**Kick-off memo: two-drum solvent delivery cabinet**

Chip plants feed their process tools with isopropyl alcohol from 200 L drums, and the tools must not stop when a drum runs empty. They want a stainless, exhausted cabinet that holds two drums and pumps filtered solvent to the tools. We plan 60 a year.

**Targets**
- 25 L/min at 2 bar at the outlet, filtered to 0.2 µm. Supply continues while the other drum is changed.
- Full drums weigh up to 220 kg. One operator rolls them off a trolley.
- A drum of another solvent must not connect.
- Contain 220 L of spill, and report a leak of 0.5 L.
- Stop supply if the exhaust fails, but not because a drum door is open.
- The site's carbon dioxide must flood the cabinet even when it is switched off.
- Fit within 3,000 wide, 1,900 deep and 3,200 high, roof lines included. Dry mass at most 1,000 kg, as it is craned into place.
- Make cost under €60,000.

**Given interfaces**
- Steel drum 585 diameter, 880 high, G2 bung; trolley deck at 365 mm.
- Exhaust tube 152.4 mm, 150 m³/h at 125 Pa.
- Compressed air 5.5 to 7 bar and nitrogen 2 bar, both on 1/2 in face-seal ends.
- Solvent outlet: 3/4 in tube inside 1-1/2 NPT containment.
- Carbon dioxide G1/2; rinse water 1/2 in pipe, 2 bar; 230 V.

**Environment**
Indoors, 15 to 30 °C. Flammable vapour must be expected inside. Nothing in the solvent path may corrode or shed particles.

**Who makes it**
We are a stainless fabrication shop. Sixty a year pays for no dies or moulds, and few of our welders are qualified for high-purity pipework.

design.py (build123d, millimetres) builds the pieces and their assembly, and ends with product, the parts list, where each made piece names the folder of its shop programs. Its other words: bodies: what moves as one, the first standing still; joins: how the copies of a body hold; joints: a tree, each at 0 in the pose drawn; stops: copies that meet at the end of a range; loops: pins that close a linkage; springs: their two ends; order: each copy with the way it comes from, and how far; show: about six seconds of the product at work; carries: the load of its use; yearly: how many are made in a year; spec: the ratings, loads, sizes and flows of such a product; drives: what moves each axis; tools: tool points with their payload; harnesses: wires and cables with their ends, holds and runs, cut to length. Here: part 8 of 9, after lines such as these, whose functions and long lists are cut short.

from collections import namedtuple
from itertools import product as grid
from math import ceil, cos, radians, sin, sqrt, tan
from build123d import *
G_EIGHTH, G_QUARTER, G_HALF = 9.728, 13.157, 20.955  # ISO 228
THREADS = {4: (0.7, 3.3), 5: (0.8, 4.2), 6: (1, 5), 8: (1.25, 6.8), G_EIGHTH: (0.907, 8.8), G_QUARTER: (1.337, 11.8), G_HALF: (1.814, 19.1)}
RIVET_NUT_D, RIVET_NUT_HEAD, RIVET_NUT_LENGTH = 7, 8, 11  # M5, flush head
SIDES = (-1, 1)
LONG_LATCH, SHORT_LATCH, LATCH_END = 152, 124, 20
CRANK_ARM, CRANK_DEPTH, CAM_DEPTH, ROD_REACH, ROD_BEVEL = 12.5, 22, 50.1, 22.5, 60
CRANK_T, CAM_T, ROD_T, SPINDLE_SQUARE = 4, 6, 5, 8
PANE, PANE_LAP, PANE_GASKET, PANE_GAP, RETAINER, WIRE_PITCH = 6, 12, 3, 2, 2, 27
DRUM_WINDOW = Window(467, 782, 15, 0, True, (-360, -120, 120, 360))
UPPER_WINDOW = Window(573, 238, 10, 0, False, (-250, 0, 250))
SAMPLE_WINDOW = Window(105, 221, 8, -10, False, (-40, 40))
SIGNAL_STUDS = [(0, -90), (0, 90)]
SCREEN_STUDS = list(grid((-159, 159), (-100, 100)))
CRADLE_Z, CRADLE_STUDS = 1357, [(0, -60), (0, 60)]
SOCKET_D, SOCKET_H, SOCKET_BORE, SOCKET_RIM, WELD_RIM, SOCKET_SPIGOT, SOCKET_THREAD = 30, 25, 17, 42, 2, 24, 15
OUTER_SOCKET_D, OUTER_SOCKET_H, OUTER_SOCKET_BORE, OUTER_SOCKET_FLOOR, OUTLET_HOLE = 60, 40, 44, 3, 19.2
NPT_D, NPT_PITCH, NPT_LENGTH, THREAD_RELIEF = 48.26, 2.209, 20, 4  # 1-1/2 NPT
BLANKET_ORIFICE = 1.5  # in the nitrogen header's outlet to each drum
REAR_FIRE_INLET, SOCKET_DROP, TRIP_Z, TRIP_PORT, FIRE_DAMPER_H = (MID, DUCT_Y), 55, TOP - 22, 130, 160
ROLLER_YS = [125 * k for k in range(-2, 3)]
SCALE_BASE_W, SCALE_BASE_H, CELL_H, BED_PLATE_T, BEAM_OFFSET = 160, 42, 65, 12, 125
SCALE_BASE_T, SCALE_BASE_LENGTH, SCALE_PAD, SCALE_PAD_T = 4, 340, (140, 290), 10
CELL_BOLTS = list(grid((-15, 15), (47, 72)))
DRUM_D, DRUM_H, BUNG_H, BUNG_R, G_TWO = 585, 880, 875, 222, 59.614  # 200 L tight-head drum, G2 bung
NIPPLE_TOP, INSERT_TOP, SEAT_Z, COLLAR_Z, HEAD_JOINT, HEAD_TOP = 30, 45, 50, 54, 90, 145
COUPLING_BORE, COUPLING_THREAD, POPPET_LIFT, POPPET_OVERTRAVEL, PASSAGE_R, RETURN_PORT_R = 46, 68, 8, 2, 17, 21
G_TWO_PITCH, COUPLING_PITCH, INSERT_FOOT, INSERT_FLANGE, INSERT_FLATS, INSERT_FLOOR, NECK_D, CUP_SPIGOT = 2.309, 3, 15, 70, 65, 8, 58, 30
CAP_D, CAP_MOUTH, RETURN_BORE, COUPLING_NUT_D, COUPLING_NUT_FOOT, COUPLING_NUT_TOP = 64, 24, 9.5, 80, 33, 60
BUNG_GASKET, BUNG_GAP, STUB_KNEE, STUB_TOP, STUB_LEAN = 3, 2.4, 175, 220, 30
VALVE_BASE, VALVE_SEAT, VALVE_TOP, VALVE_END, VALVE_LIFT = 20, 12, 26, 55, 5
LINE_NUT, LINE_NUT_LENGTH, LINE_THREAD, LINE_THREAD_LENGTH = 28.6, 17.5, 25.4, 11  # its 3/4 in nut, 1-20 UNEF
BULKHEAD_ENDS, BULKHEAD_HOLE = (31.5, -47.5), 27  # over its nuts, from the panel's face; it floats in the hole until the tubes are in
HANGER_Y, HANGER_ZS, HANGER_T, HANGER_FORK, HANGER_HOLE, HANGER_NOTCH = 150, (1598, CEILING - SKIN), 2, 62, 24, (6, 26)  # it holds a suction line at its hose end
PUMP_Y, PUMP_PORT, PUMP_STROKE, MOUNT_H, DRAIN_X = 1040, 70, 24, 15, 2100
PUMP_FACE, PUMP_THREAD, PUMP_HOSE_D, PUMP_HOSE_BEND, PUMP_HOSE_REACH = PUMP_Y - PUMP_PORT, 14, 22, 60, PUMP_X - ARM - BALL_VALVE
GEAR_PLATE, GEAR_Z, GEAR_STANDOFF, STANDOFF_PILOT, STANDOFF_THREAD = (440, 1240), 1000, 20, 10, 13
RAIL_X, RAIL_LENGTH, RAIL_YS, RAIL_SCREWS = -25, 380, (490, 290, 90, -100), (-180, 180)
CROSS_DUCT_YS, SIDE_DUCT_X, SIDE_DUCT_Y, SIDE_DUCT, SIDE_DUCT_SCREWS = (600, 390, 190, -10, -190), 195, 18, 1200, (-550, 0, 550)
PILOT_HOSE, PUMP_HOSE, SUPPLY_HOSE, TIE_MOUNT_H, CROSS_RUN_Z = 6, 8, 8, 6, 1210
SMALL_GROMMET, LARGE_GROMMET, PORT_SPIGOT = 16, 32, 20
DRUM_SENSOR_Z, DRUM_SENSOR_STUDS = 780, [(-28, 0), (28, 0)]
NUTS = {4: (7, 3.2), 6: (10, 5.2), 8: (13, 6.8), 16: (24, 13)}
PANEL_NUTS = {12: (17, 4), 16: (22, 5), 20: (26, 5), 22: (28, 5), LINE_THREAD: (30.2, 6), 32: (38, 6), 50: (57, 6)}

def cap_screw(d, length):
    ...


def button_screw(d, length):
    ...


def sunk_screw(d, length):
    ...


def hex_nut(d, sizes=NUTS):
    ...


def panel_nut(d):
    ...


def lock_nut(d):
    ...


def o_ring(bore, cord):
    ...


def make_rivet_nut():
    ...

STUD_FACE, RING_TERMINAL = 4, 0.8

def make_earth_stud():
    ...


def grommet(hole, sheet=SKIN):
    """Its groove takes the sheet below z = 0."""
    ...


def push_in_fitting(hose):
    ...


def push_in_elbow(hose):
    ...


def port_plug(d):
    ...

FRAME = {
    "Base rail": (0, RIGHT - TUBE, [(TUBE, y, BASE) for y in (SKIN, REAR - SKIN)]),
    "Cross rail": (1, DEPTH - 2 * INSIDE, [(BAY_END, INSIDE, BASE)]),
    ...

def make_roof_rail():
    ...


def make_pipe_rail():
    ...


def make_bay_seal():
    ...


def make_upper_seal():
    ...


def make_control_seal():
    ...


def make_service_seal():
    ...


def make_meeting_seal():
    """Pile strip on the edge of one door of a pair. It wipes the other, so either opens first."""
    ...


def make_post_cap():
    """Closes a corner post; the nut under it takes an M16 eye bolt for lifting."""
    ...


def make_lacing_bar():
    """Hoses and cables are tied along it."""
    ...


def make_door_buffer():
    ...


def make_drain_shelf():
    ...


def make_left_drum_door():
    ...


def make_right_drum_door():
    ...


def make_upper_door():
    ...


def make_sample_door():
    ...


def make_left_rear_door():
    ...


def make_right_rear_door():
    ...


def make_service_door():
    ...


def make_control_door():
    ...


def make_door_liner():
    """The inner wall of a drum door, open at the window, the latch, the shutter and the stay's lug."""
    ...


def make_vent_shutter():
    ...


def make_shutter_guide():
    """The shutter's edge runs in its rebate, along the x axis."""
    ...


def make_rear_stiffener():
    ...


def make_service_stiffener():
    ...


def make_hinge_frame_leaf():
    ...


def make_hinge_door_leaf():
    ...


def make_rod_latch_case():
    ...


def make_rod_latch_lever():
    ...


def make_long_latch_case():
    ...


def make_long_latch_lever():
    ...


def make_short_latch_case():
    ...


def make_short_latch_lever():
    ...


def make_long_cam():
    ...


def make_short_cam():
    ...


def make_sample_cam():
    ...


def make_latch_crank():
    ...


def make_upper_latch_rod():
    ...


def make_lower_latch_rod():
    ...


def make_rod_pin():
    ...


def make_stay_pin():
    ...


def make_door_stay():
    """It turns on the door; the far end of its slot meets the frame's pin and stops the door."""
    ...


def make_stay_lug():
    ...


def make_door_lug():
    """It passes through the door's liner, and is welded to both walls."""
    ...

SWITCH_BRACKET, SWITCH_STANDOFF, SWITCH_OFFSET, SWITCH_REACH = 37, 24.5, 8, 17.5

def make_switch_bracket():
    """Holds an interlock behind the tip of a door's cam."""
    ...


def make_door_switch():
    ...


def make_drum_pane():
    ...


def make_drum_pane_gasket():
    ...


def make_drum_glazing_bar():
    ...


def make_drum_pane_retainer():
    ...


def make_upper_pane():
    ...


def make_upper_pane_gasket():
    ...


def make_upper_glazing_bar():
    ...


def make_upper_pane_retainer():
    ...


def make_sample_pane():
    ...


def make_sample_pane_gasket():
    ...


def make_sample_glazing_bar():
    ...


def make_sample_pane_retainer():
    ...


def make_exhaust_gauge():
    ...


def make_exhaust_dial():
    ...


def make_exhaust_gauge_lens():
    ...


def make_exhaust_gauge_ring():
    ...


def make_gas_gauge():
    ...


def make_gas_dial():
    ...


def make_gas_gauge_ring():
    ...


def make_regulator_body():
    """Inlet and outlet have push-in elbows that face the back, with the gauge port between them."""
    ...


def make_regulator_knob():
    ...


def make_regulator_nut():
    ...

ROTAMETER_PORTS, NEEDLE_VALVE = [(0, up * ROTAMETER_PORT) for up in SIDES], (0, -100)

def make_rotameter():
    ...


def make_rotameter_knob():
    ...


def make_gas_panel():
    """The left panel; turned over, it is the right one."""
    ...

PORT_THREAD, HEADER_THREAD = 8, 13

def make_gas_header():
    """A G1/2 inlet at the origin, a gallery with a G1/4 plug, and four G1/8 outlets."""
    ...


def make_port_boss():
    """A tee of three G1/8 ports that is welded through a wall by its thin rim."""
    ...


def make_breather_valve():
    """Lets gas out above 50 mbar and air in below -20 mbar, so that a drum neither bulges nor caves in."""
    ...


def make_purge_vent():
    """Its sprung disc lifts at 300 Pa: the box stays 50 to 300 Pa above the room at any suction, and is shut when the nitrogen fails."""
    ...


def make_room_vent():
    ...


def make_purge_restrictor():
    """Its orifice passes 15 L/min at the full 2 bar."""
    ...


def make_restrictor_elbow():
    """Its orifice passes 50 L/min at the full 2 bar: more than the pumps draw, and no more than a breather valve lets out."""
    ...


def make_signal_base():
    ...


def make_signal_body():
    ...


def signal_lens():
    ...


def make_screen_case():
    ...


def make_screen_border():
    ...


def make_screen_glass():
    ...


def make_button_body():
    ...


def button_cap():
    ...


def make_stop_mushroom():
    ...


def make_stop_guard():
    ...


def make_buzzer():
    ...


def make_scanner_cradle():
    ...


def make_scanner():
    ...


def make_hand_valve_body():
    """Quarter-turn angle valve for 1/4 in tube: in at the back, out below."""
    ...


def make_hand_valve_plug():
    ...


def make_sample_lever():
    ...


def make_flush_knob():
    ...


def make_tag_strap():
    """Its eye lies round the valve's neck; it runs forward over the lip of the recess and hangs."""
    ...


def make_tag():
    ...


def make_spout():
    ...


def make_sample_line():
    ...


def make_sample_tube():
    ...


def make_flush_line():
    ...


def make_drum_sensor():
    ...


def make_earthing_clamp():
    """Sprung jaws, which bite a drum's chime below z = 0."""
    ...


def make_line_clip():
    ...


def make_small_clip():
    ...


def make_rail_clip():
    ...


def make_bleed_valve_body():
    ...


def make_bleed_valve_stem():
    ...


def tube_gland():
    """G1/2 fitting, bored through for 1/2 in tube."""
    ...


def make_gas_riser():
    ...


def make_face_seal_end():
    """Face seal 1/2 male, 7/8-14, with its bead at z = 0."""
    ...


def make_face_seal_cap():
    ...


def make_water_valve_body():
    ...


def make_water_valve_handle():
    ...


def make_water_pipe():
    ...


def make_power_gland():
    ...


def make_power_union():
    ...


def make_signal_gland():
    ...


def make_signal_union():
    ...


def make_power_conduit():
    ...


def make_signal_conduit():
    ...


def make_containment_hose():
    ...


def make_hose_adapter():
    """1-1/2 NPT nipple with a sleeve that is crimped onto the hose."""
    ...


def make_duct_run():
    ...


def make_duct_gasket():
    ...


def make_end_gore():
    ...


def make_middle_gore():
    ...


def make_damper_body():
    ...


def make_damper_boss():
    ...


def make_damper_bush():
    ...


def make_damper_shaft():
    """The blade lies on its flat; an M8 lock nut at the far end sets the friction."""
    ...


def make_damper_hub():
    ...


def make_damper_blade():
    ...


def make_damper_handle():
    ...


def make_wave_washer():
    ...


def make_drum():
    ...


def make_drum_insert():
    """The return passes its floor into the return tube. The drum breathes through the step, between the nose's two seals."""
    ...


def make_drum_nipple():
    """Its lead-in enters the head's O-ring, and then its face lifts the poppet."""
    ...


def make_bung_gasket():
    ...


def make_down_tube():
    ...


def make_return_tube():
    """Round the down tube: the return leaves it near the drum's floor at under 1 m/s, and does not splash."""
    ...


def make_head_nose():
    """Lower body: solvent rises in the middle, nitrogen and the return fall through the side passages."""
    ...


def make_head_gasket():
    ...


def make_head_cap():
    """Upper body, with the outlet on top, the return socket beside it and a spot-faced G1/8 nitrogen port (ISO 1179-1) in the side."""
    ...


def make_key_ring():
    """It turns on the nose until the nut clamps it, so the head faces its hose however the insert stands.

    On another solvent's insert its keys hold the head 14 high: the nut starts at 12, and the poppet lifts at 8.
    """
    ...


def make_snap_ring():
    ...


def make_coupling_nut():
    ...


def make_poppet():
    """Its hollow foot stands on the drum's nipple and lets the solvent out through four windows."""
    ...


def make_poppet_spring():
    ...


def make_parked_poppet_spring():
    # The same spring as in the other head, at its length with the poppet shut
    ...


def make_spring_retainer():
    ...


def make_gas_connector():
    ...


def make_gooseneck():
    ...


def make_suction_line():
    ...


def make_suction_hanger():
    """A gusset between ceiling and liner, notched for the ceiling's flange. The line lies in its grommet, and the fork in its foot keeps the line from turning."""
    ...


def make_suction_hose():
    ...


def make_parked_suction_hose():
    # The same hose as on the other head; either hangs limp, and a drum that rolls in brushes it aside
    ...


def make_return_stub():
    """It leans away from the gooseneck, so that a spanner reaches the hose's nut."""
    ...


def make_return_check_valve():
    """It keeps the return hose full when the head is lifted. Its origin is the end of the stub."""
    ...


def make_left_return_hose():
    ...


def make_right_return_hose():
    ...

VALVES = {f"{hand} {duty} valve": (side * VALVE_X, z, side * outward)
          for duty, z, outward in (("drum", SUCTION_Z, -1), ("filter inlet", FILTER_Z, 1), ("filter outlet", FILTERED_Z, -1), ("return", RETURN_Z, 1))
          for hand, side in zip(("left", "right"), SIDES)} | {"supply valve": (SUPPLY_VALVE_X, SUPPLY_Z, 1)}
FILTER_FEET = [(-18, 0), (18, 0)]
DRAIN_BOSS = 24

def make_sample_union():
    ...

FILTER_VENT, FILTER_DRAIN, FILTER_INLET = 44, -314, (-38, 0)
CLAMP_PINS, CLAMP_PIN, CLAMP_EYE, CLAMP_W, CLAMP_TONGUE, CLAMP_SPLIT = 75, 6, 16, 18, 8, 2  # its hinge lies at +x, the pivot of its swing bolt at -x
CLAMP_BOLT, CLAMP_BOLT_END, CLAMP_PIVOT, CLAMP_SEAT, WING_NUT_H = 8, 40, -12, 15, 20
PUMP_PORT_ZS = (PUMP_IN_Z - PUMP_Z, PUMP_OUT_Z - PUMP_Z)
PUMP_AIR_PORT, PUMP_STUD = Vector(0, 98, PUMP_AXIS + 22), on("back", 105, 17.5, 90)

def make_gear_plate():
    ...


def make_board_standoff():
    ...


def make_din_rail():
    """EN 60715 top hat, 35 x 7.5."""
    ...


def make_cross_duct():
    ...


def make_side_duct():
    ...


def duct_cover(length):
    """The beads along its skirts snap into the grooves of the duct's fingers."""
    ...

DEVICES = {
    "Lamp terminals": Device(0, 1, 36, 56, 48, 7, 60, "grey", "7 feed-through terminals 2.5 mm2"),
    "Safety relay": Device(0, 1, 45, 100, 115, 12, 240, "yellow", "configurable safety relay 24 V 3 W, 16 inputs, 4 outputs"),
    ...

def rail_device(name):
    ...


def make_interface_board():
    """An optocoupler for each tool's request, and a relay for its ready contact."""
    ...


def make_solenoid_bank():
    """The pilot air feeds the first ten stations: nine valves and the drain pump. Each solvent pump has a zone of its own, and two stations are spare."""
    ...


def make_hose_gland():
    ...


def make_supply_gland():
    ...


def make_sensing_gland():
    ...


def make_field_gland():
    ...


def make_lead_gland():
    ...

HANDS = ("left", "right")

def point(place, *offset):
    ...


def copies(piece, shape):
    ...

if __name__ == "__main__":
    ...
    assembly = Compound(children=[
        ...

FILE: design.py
        *copies("Hose adapter", make_hose_adapter()),  # Hose adapter
        *copies("Containment hose", make_containment_hose()),  # Containment hose
        *copies("Hand valve body", make_hand_valve_body()),  # Hand valve body
        *copies("Hand valve plug", make_hand_valve_plug()),  # Hand valve plug
        *copies("Panel nut M16", panel_nut(16)),  # Panel nut M16
        *copies("Tag strap", make_tag_strap()),  # Tag strap
        *copies("Tag", make_tag()),  # Tag
        *copies("Sample lever", make_sample_lever()),  # Sample lever
        *copies("Spout", make_spout()),  # Spout
        *copies("Flush knob", make_flush_knob()),  # Flush knob
        *copies("Sample tube", make_sample_tube()),  # Sample tube
        *copies("Sample union", make_sample_union()),  # Sample union
        *copies("Sample line", make_sample_line()),  # Sample line
        *copies("Flush line", make_flush_line()),  # Flush line
        *copies("Scanner cradle", make_scanner_cradle()),  # Scanner cradle
        *copies("Nut M4", hex_nut(4)),  # Nut M4
        *copies("Scanner", make_scanner()),  # Scanner
        *copies("Lead gland", make_lead_gland()),  # Lead gland
        *copies("Exhaust gauge", make_exhaust_gauge()),  # Exhaust gauge
        *copies("Exhaust dial", make_exhaust_dial()),  # Exhaust dial
        *copies("Exhaust gauge lens", make_exhaust_gauge_lens()),  # Exhaust gauge lens
        *copies("Exhaust gauge ring", make_exhaust_gauge_ring()),  # Exhaust gauge ring
        *copies("Red lens", signal_lens()),  # Red lens
        *copies("Amber lens", signal_lens()),  # Amber lens
        *copies("Green lens", signal_lens()),  # Green lens
        *copies("Signal base", make_signal_base()),  # Signal base
        *copies("Signal body", make_signal_body()),  # Signal body
        *copies("Gas header", make_gas_header()),  # Gas header
        *copies("Header gland", tube_gland()),  # Header gland
        *copies("Roof gland", tube_gland()),  # Roof gland
        *copies("Gas riser", make_gas_riser()),  # Gas riser
        *copies("Face seal end", make_face_seal_end()),  # Face seal end
        *copies("Face seal cap", make_face_seal_cap()),  # Face seal cap
        *copies("Gas panel", make_gas_panel()),  # Gas panel
        *copies("Gas gauge", make_gas_gauge()),  # Gas gauge
        *copies("Gas dial", make_gas_dial()),  # Gas dial
        *copies("Gas gauge ring", make_gas_gauge_ring()),  # Gas gauge ring
        *copies("Regulator body", make_regulator_body()),  # Regulator body
        *copies("Regulator knob", make_regulator_knob()),  # Regulator knob
        *copies("Regulator nut", make_regulator_nut()),  # Regulator nut
        *copies("Rotameter", make_rotameter()),  # Rotameter
        *copies("Rotameter knob", make_rotameter_knob()),  # Rotameter knob
        *copies("Panel nut M12", panel_nut(12)),  # Panel nut M12
        *copies("Hose gland", make_hose_gland()),  # Hose gland
        *copies("Panel nut M50", panel_nut(50)),  # Panel nut M50
        *copies("Gear plate", make_gear_plate()),  # Gear plate
        *copies("Board standoff", make_board_standoff()),  # Board standoff
        *copies("Din rail", make_din_rail()),  # Din rail
        *copies("Cross duct", make_cross_duct()),  # Cross duct
        *copies("Side duct", make_side_duct()),  # Side duct
        *copies("Solenoid bank", make_solenoid_bank()),  # Solenoid bank
        *copies("Button screw M4x8", button_screw(4, 8)),  # Button screw M4x8
        *copies("Interface board", make_interface_board()),  # Interface board
        *copies("Cap screw M3x6", cap_screw(3, 6)),  # Cap screw M3x6
        *copies("Isolator", rail_device("Isolator")),  # Isolator
        *copies("Breaker", rail_device("Breaker")),  # Breaker
        *copies("Power supply", rail_device("Power supply")),  # Power supply
        *copies("Safety relay", rail_device("Safety relay")),  # Safety relay
        *copies("Lamp terminals", rail_device("Lamp terminals")),  # Lamp terminals
        *copies("Contactor", rail_device("Contactor")),  # Contactor
        *copies("Controller", rail_device("Controller")),  # Controller
        *copies("Signal module", rail_device("Signal module")),  # Signal module
        *copies("Weighing module", rail_device("Weighing module")),  # Weighing module
        *copies("Barrier", rail_device("Barrier")),  # Barrier
        *copies("Repeater", rail_device("Repeater")),  # Repeater
        *copies("Station relay", rail_device("Station relay")),  # Station relay
        *copies("Fire relay", rail_device("Fire relay")),  # Fire relay
        *copies("Fuse strip", rail_device("Fuse strip")),  # Fuse strip
        *copies("Pressure switch", rail_device("Pressure switch")),  # Pressure switch
        *copies("Air switch", rail_device("Air switch")),  # Air switch
        *copies("Terminal strip", rail_device("Terminal strip")),  # Terminal strip
        *copies("Earth terminals", rail_device("Earth terminals")),  # Earth terminals
        *copies("Damper body", make_damper_body()),  # Damper body
        *copies("Duct gasket", make_duct_gasket()),  # Duct gasket
        *copies("Damper boss", make_damper_boss()),  # Damper boss
        *copies("Damper bush", make_damper_bush()),  # Damper bush
        *copies("Damper shaft", make_damper_shaft()),  # Damper shaft
        *copies("Damper handle", make_damper_handle()),  # Damper handle
        *copies("Wave washer", make_wave_washer()),  # Wave washer
        *copies("Lock nut M8", lock_nut(8)),  # Lock nut M8
        *copies("Damper blade", make_damper_blade()),  # Damper blade
        *copies("End gore", make_end_gore()),  # End gore
        *copies("Middle gore", make_middle_gore()),  # Middle gore
        *copies("Duct run", make_duct_run()),  # Duct run
        *copies("Water valve body", make_water_valve_body()),  # Water valve body
        *copies("Water valve handle", make_water_valve_handle()),  # Water valve handle
        *copies("Water pipe", make_water_pipe()),  # Water pipe
        *copies("Power gland", make_power_gland()),  # Power gland
        *copies("Power conduit", make_power_conduit()),  # Power conduit
        *copies("Power union", make_power_union()),  # Power union
        *copies("Signal gland", make_signal_gland()),  # Signal gland
        *copies("Signal conduit", make_signal_conduit()),  # Signal conduit
        *copies("Signal union", make_signal_union()),  # Signal union
        *copies("Drum insert", make_drum_insert()),  # Drum insert
        *copies("Down tube", make_down_tube()),  # Down tube
        *copies("Return tube", make_return_tube()),  # Return tube
        *copies("Drum nipple", make_drum_nipple()),  # Drum nipple
        *copies("Bung gasket", make_bung_gasket()),  # Bung gasket
        *copies("Drum", make_drum()),  # Drum
        *copies("Head nose", make_head_nose()),  # Head nose
        *copies("Key ring", make_key_ring()),  # Key ring
        *copies("Snap ring", make_snap_ring()),  # Snap ring
        *copies("Poppet", make_poppet()),  # Poppet
        *copies("Poppet seal", o_ring(15, 2)),  # Poppet seal
        *copies("Poppet spring", make_poppet_spring()),  # Poppet spring
        *copies("Spring retainer", make_spring_retainer()),  # Spring retainer
        *copies("Coupling nut", make_coupling_nut()),  # Coupling nut
        *copies("Head gasket", make_head_gasket()),  # Head gasket
        *copies("Head cap", make_head_cap()),  # Head cap
        *copies("Gooseneck", make_gooseneck()),  # Gooseneck
        *copies("Return stub", make_return_stub()),  # Return stub
        *copies("Return check valve", make_return_check_valve()),  # Return check valve
        *copies("Cap screw M4x60", cap_screw(4, 60)),  # Cap screw M4x60
        *copies("Gas connector", make_gas_connector()),  # Gas connector
        *copies("Nose seal", o_ring(41.5, 2.5)),  # Nose seal
        *copies("Mouth seal", o_ring(50.5, 2.5)),  # Mouth seal
        *copies("Nipple seal", o_ring(18.7, 2)),  # Nipple seal
        *copies("Suction line", make_suction_line()),  # Suction line
        *copies("Suction hanger", make_suction_hanger()),  # Suction hanger
        *copies("Hanger grommet", grommet(HANGER_HOLE, HANGER_T)),  # Hanger grommet
        *copies("Suction hose", make_suction_hose()),  # Suction hose
        *copies("Parked suction hose", make_parked_suction_hose()),  # Parked suction hose
        *copies("Left return hose", make_left_return_hose()),  # Left return hose
        *copies("Parked poppet spring", make_parked_poppet_spring()),  # Parked poppet spring
        *copies("Right return hose", make_right_return_hose()),  # Right return hose
        *copies("Bay seal", make_bay_seal()),  # Bay seal
        *copies("Upper seal", make_upper_seal()),  # Upper seal
        *copies("Control seal", make_control_seal()),  # Control seal
        *copies("Service seal", make_service_seal()),  # Service seal
        *copies("Meeting seal", make_meeting_seal()),  # Meeting seal
        *copies("Door buffer", make_door_buffer()),  # Door buffer
        *copies("Door switch", make_door_switch()),  # Door switch
        *copies("Left drum door", make_left_drum_door()),  # Left drum door
        *copies("Drum glazing bar", make_drum_glazing_bar()),  # Drum glazing bar
        *copies("Door liner", make_door_liner()),  # Door liner
        *copies("Vent shutter", make_vent_shutter()),  # Vent shutter
        *copies("Shutter guide", make_shutter_guide()),  # Shutter guide
        *copies("Lock nut M4", lock_nut(4)),  # Lock nut M4
        *copies("Drum pane gasket", make_drum_pane_gasket()),  # Drum pane gasket
        *copies("Drum pane", make_drum_pane()),  # Drum pane
        *copies("Drum pane retainer", make_drum_pane_retainer()),  # Drum pane retainer
        *copies("Rod latch case", make_rod_latch_case()),  # Rod latch case
        *copies("Rod latch lever", make_rod_latch_lever()),  # Rod latch lever
        *copies("Latch crank", make_latch_crank()),  # Latch crank
        *copies("Lower latch rod", make_lower_latch_rod()),  # Lower latch rod
        *copies("Rod pin", make_rod_pin()),  # Rod pin
        *copies("Upper latch rod", make_upper_latch_rod()),  # Upper latch rod
        *copies("Hinge frame leaf", make_hinge_frame_leaf()),  # Hinge frame leaf
        *copies("Hinge door leaf", make_hinge_door_leaf()),  # Hinge door leaf
        *copies("Sunk screw M5x16", sunk_screw(5, 16)),  # Sunk screw M5x16
        *copies("Sunk screw M5x12", sunk_screw(5, 12)),  # Sunk screw M5x12
        *copies("Right drum door", make_right_drum_door()),  # Right drum door
        *copies("Upper door", make_upper_door()),  # Upper door
        *copies("Upper glazing bar", make_upper_glazing_bar()),  # Upper glazing bar
        *copies("Upper pane gasket", make_upper_pane_gasket()),  # Upper pane gasket
        *copies("Upper pane", make_upper_pane()),  # Upper pane
        *copies("Upper pane retainer", make_upper_pane_retainer()),  # Upper pane retainer
        *copies("Short latch case", make_short_latch_case()),  # Short latch case
        *copies("Short latch lever", make_short_latch_lever()),  # Short latch lever
        *copies("Short cam", make_short_cam()),  # Short cam
        *copies("Sample door", make_sample_door()),  # Sample door
        *copies("Sample glazing bar", make_sample_glazing_bar()),  # Sample glazing bar
        *copies("Sample pane gasket", make_sample_pane_gasket()),  # Sample pane gasket
        *copies("Sample pane", make_sample_pane()),  # Sample pane
        *copies("Sample pane retainer", make_sample_pane_retainer()),  # Sample pane retainer
        *copies("Sample cam", make_sample_cam()),  # Sample cam
        *copies("Control door", make_control_door()),  # Control door
        *copies("Screen case", make_screen_case()),  # Screen case
        *copies("Screen border", make_screen_border()),  # Screen border
        *copies("Screen glass", make_screen_glass()),  # Screen glass
        *copies("Buzzer", make_buzzer()),  # Buzzer
        *copies("Stop guard", make_stop_guard()),  # Stop guard
        *copies("Reset button", make_button_body()),  # Reset button
        *copies("Reset cap", button_cap()),  # Reset cap
        *copies("Mute button", make_button_body()),  # Mute button
        *copies("Mute cap", button_cap()),  # Mute cap
        *copies("Stop button", make_button_body()),  # Stop button
        *copies("Stop mushroom", make_stop_mushroom()),  # Stop mushroom
        *copies("Panel nut M22", panel_nut(22)),  # Panel nut M22
        *copies("Long latch case", make_long_latch_case()),  # Long latch case
        *copies("Long latch lever", make_long_latch_lever()),  # Long latch lever
        *copies("Long cam", make_long_cam()),  # Long cam
        *copies("Left rear door", make_left_rear_door()),  # Left rear door
        *copies("Right rear door", make_right_rear_door()),  # Right rear door
        *copies("Service door", make_service_door()),  # Service door
        *copies("Rear stiffener", make_rear_stiffener()),  # Rear stiffener
        *copies("Service stiffener", make_service_stiffener()),  # Service stiffener
        *copies("Roof rail", make_roof_rail()),  # Roof rail
        *copies("Pipe rail", make_pipe_rail()),  # Pipe rail
        *copies("Post cap", make_post_cap()),  # Post cap
        *copies("Drain shelf", make_drain_shelf()),  # Drain shelf
        *copies("Lacing bar", make_lacing_bar()),  # Lacing bar
        *copies("Port boss", make_port_boss()),  # Port boss
        *copies("Line clip", make_line_clip()),  # Line clip
        *copies("Small clip", make_small_clip()),  # Small clip
        *copies("Rail clip", make_rail_clip()),  # Rail clip
        *copies("Stay lug", make_stay_lug()),  # Stay lug
        *copies("Door lug", make_door_lug()),  # Door lug
        *copies("Door stay", make_door_stay()),  # Door stay
        *copies("Stay pin", make_stay_pin()),  # Stay pin
        *copies("Switch bracket", make_switch_bracket()),  # Switch bracket
        *copies("Earth stud", make_earth_stud()),  # Earth stud
        *copies("Rivet nut", make_rivet_nut()),  # Rivet nut
        *copies("Drum sensor", make_drum_sensor()),  # Drum sensor
        *copies("Small grommet", grommet(SMALL_GROMMET)),  # Small grommet
        *copies("Large grommet", grommet(LARGE_GROMMET)),  # Large grommet
        *copies("Push-in fitting 6", push_in_fitting(6)),  # Push-in fitting 6
        *copies("Push-in fitting 8", push_in_fitting(8)),  # Push-in fitting 8
        *copies("Push-in elbow 6", push_in_elbow(6)),  # Push-in elbow 6
        *copies("Push-in elbow 8", push_in_elbow(8)),  # Push-in elbow 8
        *copies("Port plug", port_plug(G_EIGHTH)),  # Port plug
        *copies("Gallery plug", port_plug(G_QUARTER)),  # Gallery plug
        *copies("Breather valve", make_breather_valve()),  # Breather valve
        *copies("Purge restrictor", make_purge_restrictor()),  # Purge restrictor
        *copies("Restrictor elbow", make_restrictor_elbow()),  # Restrictor elbow
        *copies("Purge vent", make_purge_vent()),  # Purge vent
        *copies("Supply gland", make_supply_gland()),  # Supply gland
        *copies("Sensing gland", make_sensing_gland()),  # Sensing gland
        *copies("Field gland", make_field_gland()),  # Field gland
        *copies("Bleed valve body", make_bleed_valve_body()),  # Bleed valve body
        *copies("Bleed valve stem", make_bleed_valve_stem()),  # Bleed valve stem
        *copies("Panel nut M32", panel_nut(32)),  # Panel nut M32
        *copies("Damper hub", make_damper_hub()),  # Damper hub
        *copies("Cross duct cover", duct_cover(RAIL_LENGTH)),  # Cross duct cover
        *copies("Side duct cover", duct_cover(SIDE_DUCT)),  # Side duct cover
        *copies("Earthing clamp", make_earthing_clamp()),  # Earthing clamp
        *copies("Room vent", make_room_vent()),  # Room vent
    ])


# ---------------------------------------------------------------- Parts list

STAINLESS, WETTED = "stainless steel 304", "stainless steel 316L"


def made(material, finish, names, **more):
    return {name: {"folder": name.lower().replace(" ", "_"), "material": material, "finish": finish, **more} for name in names.split(", ")}


def bought(what, grams, finish="stainless steel", material=STAINLESS, *threads, **more):
    return {"bought": what, "grams": grams, "finish": finish, "material": material, **({"threads": threads} if threads else {}), **more}


def thread(male, d, pitch, z0, z1, at=(0, 0)):
    return {"male": male, "d": d, "pitch": pitch, "from": [*at, z0], "to": [*at, z1]}


def studs(spots, length):
    return [thread(True, 4, 0.7, 0, -length, at) for at in spots]


G_HALF_MALE, G_EIGHTH_MALE = thread(True, G_HALF, 1.814, 0, -12), thread(True, G_EIGHTH, 0.907, 0, -6)
BUTTON_THREAD, BARREL_THREAD = thread(True, 22, 1, 0, -18), thread(True, 20, 1.5, 0, -18)
SOCKET_FEMALE = thread(False, G_HALF, 1.814, SOCKET_H, SOCKET_H - SOCKET_THREAD)
BULKHEAD_THREAD = thread(True, LINE_THREAD, 1.27, 0, BULKHEAD_ENDS[1] + LINE_NUT_LENGTH - LINE_THREAD_LENGTH)
PUMP_NIPPLE = {"male": True, "d": G_HALF, "pitch": 1.814, "from": [0, 0, 0], "to": [0, PUMP_THREAD - 2, 0]}
PUMP_PORTS = [{"male": False, "d": G_HALF, "pitch": 1.814, "from": [0, -PUMP_PORT, z], "to": [0, PUMP_THREAD - PUMP_PORT, z]} for z in PUMP_PORT_ZS]
COUPLING_NECK = thread(True, COUPLING_THREAD, COUPLING_PITCH, INSERT_TOP, NIPPLE_TOP)
BRIGHT, BLACK, WHITE = ("stainless steel", STAINLESS), ("black plastic", "PA6"), ("white plastic", "PA6")
PURE, CHROME, PTFE = ("stainless steel", WETTED), ("chrome", STAINLESS), ("white plastic", "PTFE")
CASTER, HINGE_UNIT = "caster 63 x 32, 300 kg, plate 80 x 80", "stainless butt hinge 50 x 50"
PUMP, ACTUATOR = "air-driven double-diaphragm pump 1/2 in, 316L and PTFE, 40 L/min, 7 bar", "pneumatic valve actuator, piston 50, stroke 5, spring closed"
SIGNAL, SCREEN = "wall-mount signal light, three colours, 24 V 3 W", "touch screen 10.4 in, 24 V 15 W"
EXHAUST, GAS_GAUGE = "differential pressure gauge 4 in, 0 to 250 Pa", "panel pressure gauge 50"
REGULATOR, ROTAMETER = "panel pressure regulator with push-in elbows 8", "panel flow meter with needle valve, 5 to 50 L/min"
HAND_VALVE, WATER_VALVE = "quarter-turn angle valve 1/4 in, 316L", "true-union ball valve 1/2 in, PVC"
PUMP_VALVE = "three-piece ball valve with 3/4 in tube ends, 316L"
FILTER_CLAMP = "hinged sanitary clamp 4 in, with swing bolt and wing nut"
FIRE_DAMPER = "fire damper 150, spring closed, with a pressure trip and a fusible link of 74 C"

PIECES = {
    **made(STAINLESS, "stainless steel", ", ".join(FRAME)),
    **made(STAINLESS, "stainless steel",
           "Bay stop bar, Upper stop bar, Control stop bar, Service stop bar, Tall jamb bar, Upper jamb bar, Service jamb bar, Foot plate, "
           "Front plinth, Rear plinth, Bumper plate, Side skin, Rear panel, Roof, Column panel, Left liner, Right liner, Bay ceiling, "
           "Lower partition, Upper partition, Gas box back, Scanner recess, Valve recess, Recess end, Sample box, Sample box top, "
           "Sample box floor, Sample grid, Control box, Control box floor, Control box top, Pump shelf, "
           "Left drum door, Right drum door, Upper door, Sample door, Control door, Left rear door, Right rear door, Service door, Door liner, "
           "Vent shutter, Shutter guide, Rod keeper, Long cam, Short cam, Sample cam, Sample keeper, Latch crank, Upper latch rod, Lower latch rod, "
           "Drum glazing bar, Upper glazing bar, Sample glazing bar, Drum pane retainer, Upper pane retainer, Sample pane retainer, "
           "Gas panel, Gas panel post, Drop pipe, "
           "Duct collar, Duct run, Duct flange, End gore, Middle gore, Damper body, Damper boss, Damper shaft, Damper hub, Damper blade, Damper handle, "
           "Scale base, Bed plate, Bed beam, Bed cheek, Roller, Roller axle, Parking bracket, Valve standoff, Valve plate, "
           "Post cap, Drain shelf, Shelf pad, Scale pad, Lacing bar, Stay lug, Door lug, Door stay, Switch bracket, "
           "Bay hinge strip, Tall hinge strip, Service hinge strip, Upper hinge strip, Sample hinge strip, Rear stiffener, Service stiffener, "
           "Sump rail, Detector bracket, Drum chock, Chock lug, Orifice plate, Suction hanger"),
    **made(WETTED, "stainless steel",
           "Sump, Gas header, Port boss, Gas riser, Spout, Sample line, Sample tube, Flush line, Outlet tube, Down tube, Head nose, Head cap, Key ring, Spring retainer, "
           "Drum nipple, Return stub, Gooseneck, Suction line, Valve body, Short spool, Damper spool, Filter spool, Left downcomer, Right downcomer, "
           "Filter loop, Return leg, Supply riser, Supply crossover, Supply tube, Drain pickup, Drain riser, Sump front, Sump back, Sample drain, Return tube, Trip tube"),
    **made(STAINLESS, "stainless steel", "Roof socket", threads=[SOCKET_FEMALE]),
    **made(STAINLESS, "stainless steel", "Through socket", threads=[SOCKET_FEMALE, thread(False, G_HALF, 1.814, -SOCKET_DROP, SOCKET_THREAD - SOCKET_DROP)]),
    **made(WETTED, "stainless steel", "Containment socket", threads=[thread(False, NPT_D, NPT_PITCH, OUTER_SOCKET_H, OUTER_SOCKET_H - NPT_LENGTH)]),
    **made(WETTED, "stainless steel", "Drum insert", threads=[thread(True, G_TWO, G_TWO_PITCH, -THREAD_RELIEF, -INSERT_FOOT), COUPLING_NECK]),
    **made(WETTED, "stainless steel", "Parking cup", threads=[COUPLING_NECK]),
    **made("PVDF", "white plastic", "Coupling nut", threads=[thread(False, COUPLING_THREAD, COUPLING_PITCH, COUPLING_NUT_FOOT, COLLAR_Z - 2 * COUPLING_PITCH)]),
    **made("PTFE", "white plastic", "Poppet"),
    **made("rubber FFKM", "black rubber", "Head gasket"),
    **made("stainless spring steel 301", "stainless steel", "Poppet spring, Parked poppet spring"),
    **made("PA6 cast", "#dcd98e plastic", "Bumper"),
    **made("UHMW-PE", "white plastic", "Drum stop"),
    **made("foam", "black rubber", "Drum pane gasket, Upper pane gasket, Sample pane gasket"),
    **made("rubber EPDM", "black rubber", "Duct gasket"),
    **made("galvanised steel DX51D", "zinc steel", "Gear plate"),
    **made("FR4", "green plastic", "Interface board"),

    **{f"Cap screw {size}": {"bought": f"ISO4762 {size}", "finish": "stainless steel"} for size in "M3x6 M4x60 M5x16 M6x12 M6x16 M6x65 M8x12 M8x25 M8x65".split()},
    **{f"Button screw {size}": {"bought": f"ISO7380 {size}", "finish": "stainless steel"} for size in ("M4x8", "M5x10")},
    **{f"Sunk screw {size}": {"bought": f"ISO10642 {size}", "finish": "stainless steel"} for size in ("M5x12", "M5x16")},
    **{f"Nut M{d}": {"bought": f"ISO4032 M{d}", "finish": "stainless steel"} for d in (4, 6)},
    **{f"Lock nut M{d}": {"bought": f"ISO10511 M{d}", "finish": "stainless steel"} for d in (4, 8)},
    "Lock nut M6": {"bought": "ISO7040 M6", "finish": "stainless steel"},
    **{f"Panel nut M{d}": bought(f"panel nut M{d} x {pitch}", d // 2, *BRIGHT, thread(False, d, pitch, 0, PANEL_NUTS[d][1]))
       for d, pitch in ((12, 1.5), (16, 1), (20, 1.5), (22, 1), (32, 1.5), (50, 1.5))},
    "Weld nut M16": bought("hexagon weld nut M16", 30, *BRIGHT, thread(False, 16, 2, 0, NUTS[16][1])),
    "Weld standoff": bought("blind weld bush M6 with pilot, 20 x 20", 47, *BRIGHT, thread(False, 6, 1, GEAR_STANDOFF, GEAR_STANDOFF - STANDOFF_THREAD)),
    "Board standoff": {"bought": "STANDOFF M3x10"},
    "Door buffer": {"bought": "FOOT 10x3"},
    **{f"Flange screw M{d}x{length}": bought(f"flanged button screw M{d} x {length}, stainless", grams, *BRIGHT, thread(True, d, THREADS[d][0], 0, -length))
       for d, length, grams in ((5, 12, 3), (6, 16, 5))},
    "Damper bush": bought("plain bearing bush 8 x 10 x 12, PTFE", 1, *PTFE),
    "Wave washer": bought("wave spring washer 8.4 x 16, 150 N at 0.5", 0.3, "stainless steel", "stainless spring steel 301"),
    "Bearing outer ring": {"bought": "BEARING 6201"},
    "Bearing inner ring": {"bought": "BEARING 6201"},
    **{name: {"bought": f"ORING {size}", "material": "rubber FFKM"}
       for name, size in (("Bonnet seal", "54x2"), ("Mouth seal", "50.5x2.5"), ("Nose seal", "41.5x2.5"), ("Nipple seal", "18.7x2"), ("Poppet seal", "15x2"))},

    "Levelling foot": bought("levelling foot M16, base 84, 1500 kg", 620, *BRIGHT, thread(True, 16, 2, 39, 135)),
    "Caster fork": bought(CASTER, 620),
    "Caster wheel": bought(CASTER, 130, *BLACK),
    "Hinge frame leaf": bought(HINGE_UNIT, 58, *CHROME),
    "Hinge door leaf": bought(HINGE_UNIT, 48, *CHROME),
    **{f"{kind} latch {part}": bought(f"quarter-turn lever latch {size}, grip {grip:.0f}", grams, *CHROME, *threads)
       for kind, size, grip, cam_t in (("Rod", LONG_LATCH, CRANK_DEPTH, CRANK_T), ("Long", LONG_LATCH, CAM_DEPTH, CAM_T), ("Short", SHORT_LATCH, CAM_DEPTH, CAM_T))
       for part, grams, threads in (("case", 190, [BARREL_THREAD]), ("lever", 140, [thread(False, 5, 0.8, -grip - cam_t, 10 - grip)]))},
    **{f"{opening} seal": bought("self-adhesive EPDM foam strip 10 x 4.5, " + length, grams, "black rubber", "foam")
       for opening, length, grams in (("Bay", "5.9 m", 36), ("Upper", "2.2 m", 13), ("Control", "3.6 m", 22), ("Service", "5.1 m", 31))},
    "Meeting seal": bought("self-adhesive pile strip with a centre fin, 7 x 3.5, 1.35 m", 9, "black rubber", "felt"),
    **{f"{kind} pane": bought(f"wired glass 6 mm, {window.w + 2 * PANE_LAP} x {window.h + 2 * PANE_LAP}", grams, "clear", "glass")
       for kind, window, grams in (("Drum", DRUM_WINDOW, 6000), ("Upper", UPPER_WINDOW, 2370), ("Sample", SAMPLE_WINDOW, 480))},
    "Rod pin": bought("shoulder screw M4, shoulder 5 x 5.2", 3, "brass", "brass C360", thread(True, 4, 0.7, 0, -CRANK_T)),
    "Door switch": bought("inductive safety switch M12 x 1, range 4, NAMUR 8 V", 30, *BRIGHT, thread(True, 12, 1, 0, -SWITCH_REACH)),

    "Exhaust gauge": bought(EXHAUST, 430, "#3a3c3e paint", "aluminium A380", thread(True, 114, 1.5, 0, -20)),
    "Exhaust dial": bought(EXHAUST, 25, *WHITE),
    "Exhaust gauge lens": bought(EXHAUST, 20, "clear", "acrylic"),
    "Exhaust gauge ring": bought("gauge mounting ring M114 x 1.5", 25, *BLACK, thread(False, 114, 1.5, 0, 8)),
    "Gas gauge": bought(GAS_GAUGE, 110, *BLACK, thread(True, 48, 1.5, 0, -20)),
    "Gas dial": bought(GAS_GAUGE, 4, *WHITE),
    "Gas gauge ring": bought("gauge mounting ring M48 x 1.5", 6, *BLACK, thread(False, 48, 1.5, 0, 6)),
    "Regulator body": bought(REGULATOR, 330, "light grey paint", "aluminium A380", thread(True, 42, 1.5, 0, 16)),
    "Regulator knob": bought(REGULATOR, 30, "#8f938c plastic", "acetal (POM)"),
    "Regulator nut": bought("regulator panel nut M42 x 1.5", 15, *WHITE, thread(False, 42, 1.5, 0, 12)),
    "Rotameter": bought(ROTAMETER, 300, "clear", "acrylic", thread(False, 10, 0.75, 30, 12, NEEDLE_VALVE),
                        *[thread(True, 12, 1.5, 0, -20, at) for at in ROTAMETER_PORTS]),
    "Rotameter knob": bought(ROTAMETER, 8, *BLACK, thread(True, 10, 0.75, 30, 12, NEEDLE_VALVE)),
    "Signal base": bought(SIGNAL, 260, "chrome", "ABS", *studs(SIGNAL_STUDS, 12)),
    "Signal body": bought(SIGNAL, 220, "#dedcc8 plastic", "ABS"),
    **{f"{name} lens": bought(SIGNAL, 10, f"{colour} plastic", "PC") for name, colour in (("Red", "#7a2630"), ("Amber", "#8a6e22"), ("Green", "#3ee6a4"))},
    "Screen case": bought(SCREEN, 2100, "#aeb2b2 paint", "aluminium A380", *studs(SCREEN_STUDS, 12)),
    "Screen border": bought(SCREEN, 12, *BLACK),
    "Screen glass": bought(SCREEN, 180, "#3566e0 plastic", "PC"),
    **{f"{kind} button": bought(what, 45, "chrome", "PA6", BUTTON_THREAD) for kind, what in
       (("Reset", "push button 22, white, 24 V"), ("Mute", "push button 22, yellow, 24 V"), ("Stop", "emergency stop switch 22, two break contacts, 24 V"))},
    "Reset cap": bought("push button 22, white, 24 V", 4, *WHITE),
    "Mute cap": bought("push button 22, yellow, 24 V", 4, "#e2c03c plastic", "PA6"),
    "Stop mushroom": bought("emergency stop switch 22, two break contacts, 24 V", 18, "#b8242e plastic", "PA6"),
    "Stop guard": bought("guard ring 80 for a stop button", 35, "#6f7480 plastic", "PC"),
    "Buzzer": bought("panel buzzer 22, 24 V 0.5 W", 25, *BLACK, BUTTON_THREAD),
    "Scanner cradle": bought("wall cradle for a hand scanner, 5 V 5 W", 260, *BLACK, *studs(CRADLE_STUDS, 10)),
    "Scanner": bought("cordless hand barcode scanner", 240, *BLACK),
    "Hand valve body": bought(HAND_VALVE, 220, *PURE, thread(True, 16, 1, 0, 14)),
    "Hand valve plug": bought(HAND_VALVE, 35, *PURE),
    "Sample lever": bought("valve lever, square 5.5", 18, *WHITE),
    "Flush knob": bought("valve knob 40, square 5.5", 30, *BLACK),
    "Tag strap": bought("valve tag with strap", 4, *WHITE),
    "Tag": bought("valve tag disc 46", 2, "#e4ea4a plastic", "PVC"),
    "Earth monitor": bought("drum earthing monitor, two channels, 24 V 1 W", 300, *WHITE),
    "Flame detector": bought("flame and heat detector 24 V 1 W", 350, *BRIGHT, thread(True, 20, 1.5, 0, -14)),
    **{name: bought(f"optical leak probe M20, {length} long, NAMUR 8 V", length + 20, *PURE, thread(True, 20, 1, 0, -16)) for name, length in (("Leak sensor", 180), ("Flood sensor", 150))},

    "Roof gland": bought("bored-through fitting G1/2 x 1/2 in, black PVDF", 25, "black plastic", "PVDF", G_HALF_MALE),
    "Header gland": bought("compression fitting G1/2 x 1/2 in, 316L", 95, *PURE, G_HALF_MALE),
    "Face seal end": bought("face seal weld connector 1/2 in male", 65, *PURE, thread(True, 22.23, 1.814, -5, -19)),
    "Face seal cap": bought("face seal cap 1/2 in", 55, *PURE, thread(False, 22.23, 1.814, -14, 0)),
    "Water valve body": bought(WATER_VALVE, 190, "#26282a plastic", "PVC", G_HALF_MALE),
    "Water valve handle": bought(WATER_VALVE, 60, "#8e2a30 plastic", "PVC"),

    "Water pipe": bought("PVC pipe 1/2 in schedule 80 with elbow", 240, "#26282a plastic", "PVC"),
    "Power gland": bought("flameproof conduit gland 25 x G1/2", 220, *BRIGHT, G_HALF_MALE),
    "Signal gland": bought("flameproof barrier conduit gland 16 x G1/2, compound-sealed round two cables", 140, *BRIGHT, G_HALF_MALE),
    "Power union": bought("flameproof conduit union 25", 450, "#c9bfa0 paint", "mild steel S235"),
    "Signal union": bought("flameproof conduit union 16", 280, "#c9bfa0 paint", "mild steel S235"),
    "Power conduit": bought("flexible flameproof conduit 25 x 900", 900, "black rubber", "rubber CR"),
    "Signal conduit": bought("flexible flameproof conduit 16 x 550", 380, "black rubber", "rubber CR"),
    "Containment hose": bought("containment hose 40 x 48, 640 long", 430, "#4a5a94 plastic", "TPU"),
    "Hose adapter": bought("crimp hose end 1-1/2 NPT x 48", 220, *BRIGHT, thread(True, NPT_D, NPT_PITCH, 0, 2 - NPT_LENGTH)),
    "Fire nozzle": bought("carbon dioxide nozzle G1/2", 70, *BRIGHT, G_HALF_MALE),
    "Fire damper case": bought(FIRE_DAMPER, 1350),
    "Fire damper blade": bought(FIRE_DAMPER, 260),

    "Load cell": bought("single-point load cell 500 kg, stainless, 10 V", 3600, *BRIGHT, *[thread(False, 8, 1.25, CELL_H, CELL_H - 20, at) for at in CELL_BOLTS]),
    "Overload stop": bought("stop screw M12 x 80 with lock nut, stainless", 85, *BRIGHT, thread(True, 12, 1.75, 0, -SCALE_BASE_T - SCALE_PAD_T - 2)),
    "Drum": bought("tight-head steel drum 200 L", 18000, "#14161c paint", "steel DC01", thread(False, G_TWO, G_TWO_PITCH, BUNG_H - BUNG_GAP, BUNG_H - 14, (BUNG_R, 0))),
    "Gas connector": bought("self-closing quick connector G1/8 x 8, PVDF", 22, "white plastic", "PVDF", G_EIGHTH_MALE),
    "Snap ring": bought("snap ring for a shaft of 55, 1.2 thick", 3, "stainless steel", "stainless spring steel 301"),
    "Return check valve": bought("check valve with 1/2 in compression ends, 316L, opens at 0.2 bar", 170, *PURE),
    "Bung gasket": bought("bung gasket for G2, 56 x 65 x 3", 3, "black rubber", "rubber EPDM"),
    **{name: bought("convoluted conductive PTFE hose, bore 25, with 3/4 in compression ends, 880 long", 650, *PTFE) for name in ("Suction hose", "Parked suction hose")},
    **{f"{hand.title()} return hose": bought("conductive PTFE hose 1/2 in, 700 long", 85, *PTFE, flexible=True) for hand in HANDS},
    "Suction bulkhead": bought("bulkhead union 3/4 in, 316L", 190, *PURE, BULKHEAD_THREAD),
    "Return bulkhead": bought("reducing bulkhead union 3/4 x 1/2 in, 316L", 200, *PURE, BULKHEAD_THREAD),
    "Bulkhead nut": bought("bulkhead lock nut 1-20 UNEF", 14, *PURE, thread(False, LINE_THREAD, 1.27, 0, PANEL_NUTS[LINE_THREAD][1])),
    "Compression nut": bought("nut and ferrules for 3/4 in tube, 316L", 40, *PURE, thread(False, LINE_THREAD, 1.27, LINE_NUT_LENGTH, LINE_NUT_LENGTH - LINE_THREAD_LENGTH)),
    **{name: bought(f"convoluted conductive PTFE hose, braided, bore 16, G1/2 swivel nipple and 3/4 in compression end, {length} long", 260, *PTFE, PUMP_NIPPLE)
       for name, length in (("Pump hose", 270), ("Left discharge hose", 310), ("Right discharge hose", 310))},
    "Ball valve body": bought(PUMP_VALVE, 420, *PURE),
    "Ball valve handle": bought(PUMP_VALVE, 130, *PURE),
    "Union": bought("compression union 3/4 in, 316L", 160, *PURE),
    "Sample union": bought("compression union 1/4 in, 316L", 35, *PURE),
    "Tee": bought("butt-weld tee 3/4 in, 316L", 120, *PURE),
    "Drain tee": bought("butt-weld tee 3/4 in with a G1/8 boss, 316L", 135, *PURE, thread(False, G_EIGHTH, 0.907, DRAIN_BOSS, DRAIN_BOSS - PORT_THREAD)),
    "Sump well": bought("butt-weld tube cap 4 in, 316L", 290, *PURE),
    "Cross": bought("butt-weld cross 3/4 in, 316L", 135, *PURE),
    "Sample tee": bought("butt-weld tee 3/4 in with 1/4 in compression branch and an orifice of 0.8, 316L", 150, *PURE),
    "Actuator case": bought(ACTUATOR, 750),
    "Valve stem": bought(ACTUATOR, 130, *PURE),
    "Relief valve": bought("relief valve 3/4 in, 316L, 6 bar", 1200, *PURE),
    "Pulsation damper": bought("pulsation damper 3/4 in, 316L and PTFE, 0.6 L", 4500, *PURE),
    "Back pressure regulator": bought("back-pressure regulator 3/4 in, 316L, 2.8 bar", 1900, *PURE),
    "Flow meter": bought("flow meter 3/4 in, 316L, 40 L/min, 24 V 1 W", 1800, *PURE),
    "Pressure transmitter": bought("pressure transmitter 0 to 10 bar, 316L, 24 V 0.5 W", 280, *PURE),
    "Filter head": bought("in-line filter head 3/4 in with an inlet-side vent, 316L", 2600, *PURE, thread(False, G_EIGHTH, 0.907, FILTER_VENT, FILTER_VENT - PORT_THREAD, FILTER_INLET),
                          *[{"male": False, "d": 6, "pitch": 1, "from": [x, side * 70, 0], "to": [x, side * 55, 0]} for (x, _), side in grid(FILTER_FEET, SIDES)]),
    "Filter bowl": bought("filter bowl 10 in, 316L", 1700, *PURE, thread(False, G_EIGHTH, 0.907, FILTER_DRAIN, FILTER_DRAIN + PORT_THREAD)),
    "Filter cartridge": bought("PTFE filter cartridge 10 in, 0.1 um", 380, *PTFE),
    "Filter gasket": bought("clamp gasket 4 in, FFKM", 12, "black rubber", "rubber FFKM"),
    "Filter clamp jaw": bought(FILTER_CLAMP, 290, *BRIGHT, {"male": True, "d": CLAMP_BOLT, "pitch": 1.25, "from": [-CLAMP_PINS, 0, 0], "to": [-CLAMP_PINS, CLAMP_BOLT_END, 0]}),
    "Filter clamp swing jaw": bought(FILTER_CLAMP, 250),
    "Filter clamp nut": bought(FILTER_CLAMP, 40, *BRIGHT, thread(False, CLAMP_BOLT, 1.25, 0, WING_NUT_H)),
    "Pump case": bought(PUMP, 8400, *PURE, *PUMP_PORTS,
                        {"male": True, "d": 6, "pitch": 1, "from": point(PUMP_STUD, 0, 0, STUD_FACE), "to": point(PUMP_STUD, 0, 0, STUD_FACE + 12)}),
    "Pump rod": bought(PUMP, 900, *PURE),
    "Pump mount": bought("rubber mount 22 x 15, M6", 18, "black rubber", "rubber NR", thread(True, 6, 1, 0, -10), thread(False, 6, 1, MOUNT_H, 5)),

    "Lead gland": {"bought": "GLAND M12", "finish": "black plastic"},
    **{f"{kind} gland": bought(f"gland M{d} with an insert for {what}", 2 * d, *BLACK, thread(True, d, 1.5, 0, -12))
       for kind, d, what in (("Hose", 50, "12 hoses"), ("Supply", 32, "3 hoses"), ("Sensing", 32, "3 hoses of 6"), ("Field", 50, "16 cables"))},
    **{f"{size} grommet": bought(f"grommet for a hole of {d}", d // 8, "black rubber", "rubber EPDM") for size, d in (("Small", SMALL_GROMMET), ("Hanger", HANGER_HOLE), ("Large", LARGE_GROMMET))},
    **{f"Push-in {kind} {d}": bought(f"push-in {kind} G1/8 x {d}, 316L", 2 * d, *PURE, G_EIGHTH_MALE) for kind, d in grid(("fitting", "elbow"), (PILOT_HOSE, SUPPLY_HOSE))},
    "Purge restrictor": bought("push-in fitting G1/8 x 8 with an orifice of 0.8, 316L", 17, *PURE, G_EIGHTH_MALE),
    "Restrictor elbow": bought(f"push-in elbow G1/8 x 8 with an orifice of {BLANKET_ORIFICE}, 316L", 17, *PURE, G_EIGHTH_MALE),
    "Port plug": bought("screw plug G1/8, 316L", 6, *PURE, G_EIGHTH_MALE),
    "Gallery plug": bought("screw plug G1/4, 316L", 12, *PURE, thread(True, G_QUARTER, 1.337, 0, -6)),
    "Breather valve": bought("pressure and vacuum relief valve G1/8, 316L, 50 and 20 mbar", 70, *PURE, G_EIGHTH_MALE),
    "Room vent": bought("vent plug G1/8", 9, *BRIGHT, G_EIGHTH_MALE),
    "Purge vent": bought("purge outlet valve M20 with spark arrestor, opens at 300 Pa", 45, *BRIGHT, thread(True, 20, 1.5, 0, -10)),
    "Bleed valve body": bought("bleed valve G1/8, 316L", 28, *PURE, G_EIGHTH_MALE, thread(False, 6, 0.75, 20, 11)),
    "Bleed valve stem": bought("bleed valve G1/8, 316L", 7, *PURE, thread(True, 6, 0.75, 20, 11)),
    "Line clip": bought("spring clip for 3/4 in tube on a weld stem", 20),
    "Small clip": bought("spring clip for 1/4 in tube on a weld stem", 22),
    "Rail clip": bought("spring clip for 1/4 in tube on a short weld stem", 8),
    "Earth stud": bought("earthing weld stud M6", 6, *BRIGHT, thread(True, 6, 1, STUD_FACE, STUD_FACE + 12)),
    "Rivet nut": bought("blind rivet nut M5, flush head", 2, *BRIGHT, thread(False, 5, 0.8, 0, -RIVET_NUT_LENGTH)),
    "Stay pin": bought("shoulder screw M6, shoulder 8 x 3.2", 7, "brass", "brass C360", thread(True, 6, 1, 0, -9)),
    "Chock pin": bought("shoulder screw M6, shoulder 8 x 6.5", 8, "brass", "brass C360", thread(True, 6, 1, 0, -9)),
    "Drum sensor": bought("inductive sensor 80 x 80, range 50, NAMUR 8 V", 300, *BLACK, *studs(DRUM_SENSOR_STUDS, 10)),
    "Tie mount": bought("self-adhesive cable tie mount 25 x 25", 2, *WHITE),
    "Din rail": bought("top-hat rail 35 x 7.5, 380 long", 140, "zinc steel", "galvanised steel DX51D"),
    "Cross duct": bought("slotted wiring duct 36 x 60, 380 long", 110, "grey plastic", "PVC"),
    "Side duct": bought("slotted wiring duct 36 x 60, 1200 long", 350, "grey plastic", "PVC"),
    "Cross duct cover": bought("duct cover 36, 380 long", 35, "grey plastic", "PVC"),
    "Side duct cover": bought("duct cover 36, 1200 long", 110, "grey plastic", "PVC"),
    "Earthing clamp": bought("sprung earthing clamp with two carbide tips", 140),
    "Solenoid bank": bought("solenoid valve bank, 14 stations, 24 V 5 W, D-sub 15 with the common on pin 15", 1500, "light grey plastic", "PBT-GF30"),
    **{name: bought(unit.bought, unit.grams, f"{unit.colour} plastic", "PA6 V0") for name, unit in DEVICES.items()},
}

# Supplies and loads
# 230 V 1 A: the site's flameproof wall switch > mains cable > Isolator > Breaker-2 > Power supply. The box is purged before that switch is closed.
# 24 V 5 A: Power supply > Breaker-1 > Fuse strip (plus, 1.6 A a branch) and Terminal strip (minus).
# Controller, modules, relays, barriers, screen, signal light, buzzer, scanner cradle, interface board: 24 V from the fuses, 3.6 A in all.
# Solenoid bank: Signal module-2, fed through both contactors, which the safety relay drops for the stop button, the control and rear doors,
# leak, flame, exhaust and purge. A drum door drops only its own side's drum and return valves, by the station relay; the other drum supplies on.
# The drain pump's solenoid has the safety relay's own fourth output, which a leak does not drop.
# Door switches, leak and drum sensors: barriers. Flame detectors, earth monitor, pressure transmitter, flow meter: repeaters, 1.2 W a channel.
# 24 V 0.25 A, battery-backed: the site's fire panel > fire cable > Fire relay > Repeater-1 > both flame detectors. It stays on with the Isolator off.
# Either flame detector > fire relay > the site's carbon dioxide valve > both nozzles, and the fire damper's trip.
# A dead supply or detector opens the fire relay's fault contact to the fire panel, and its shutdown contact to the safety relay.
# Load cells: weighing modules, 10 V. Air 5.5 to 7 bar: header > three regulators > solenoid bank > nine actuators and three pumps.
# Nitrogen 2 bar: header > two restrictors > regulators > flow meters > breather valves > both heads; header > purge regulator > restrictor > control box > purge vent.
# The exhaust switch reads across the orifice plate. The exhaust gauge, behind that plate, and the purge switch measure against the room, through the vent on the roof.

WETTED_PIECES = ("Down tube, Return tube, Drum nipple, Drum insert, Head nose, Head gasket, Head cap, Poppet, Poppet spring, Parked poppet spring, Spring retainer, "
                 "Return stub, Gooseneck, Suction line, Left downcomer, Right downcomer, Valve body, "
                 "Short spool, Damper spool, Filter spool, Filter loop, Return leg, Supply riser, "
                 "Supply crossover, Supply tube, Sample line, Sample tube, Spout")
SHOWN_DOORS = ("left drum", "right drum", "left upper", "right upper", "sample", "control", "left rear", "right rear", "service")
ROLLERS = range(1, len(ROLLER_YS) + 1)


def line_up(drum, hand, outlet):
    """The valves' lifts, for a flow from that drum through that side's filter to the outlet valve."""
    opened = (f"{drum} drum valve", f"{hand} filter inlet valve", f"{hand} filter outlet valve", outlet)
    return {name: VALVE_LIFT * (name in opened) for name in VALVES}


def strokes(*pumps):
    return [{"move": dict.fromkeys(pumps, side * PUMP_STROKE / 2), "seconds": 0.35} for side in SIDES]
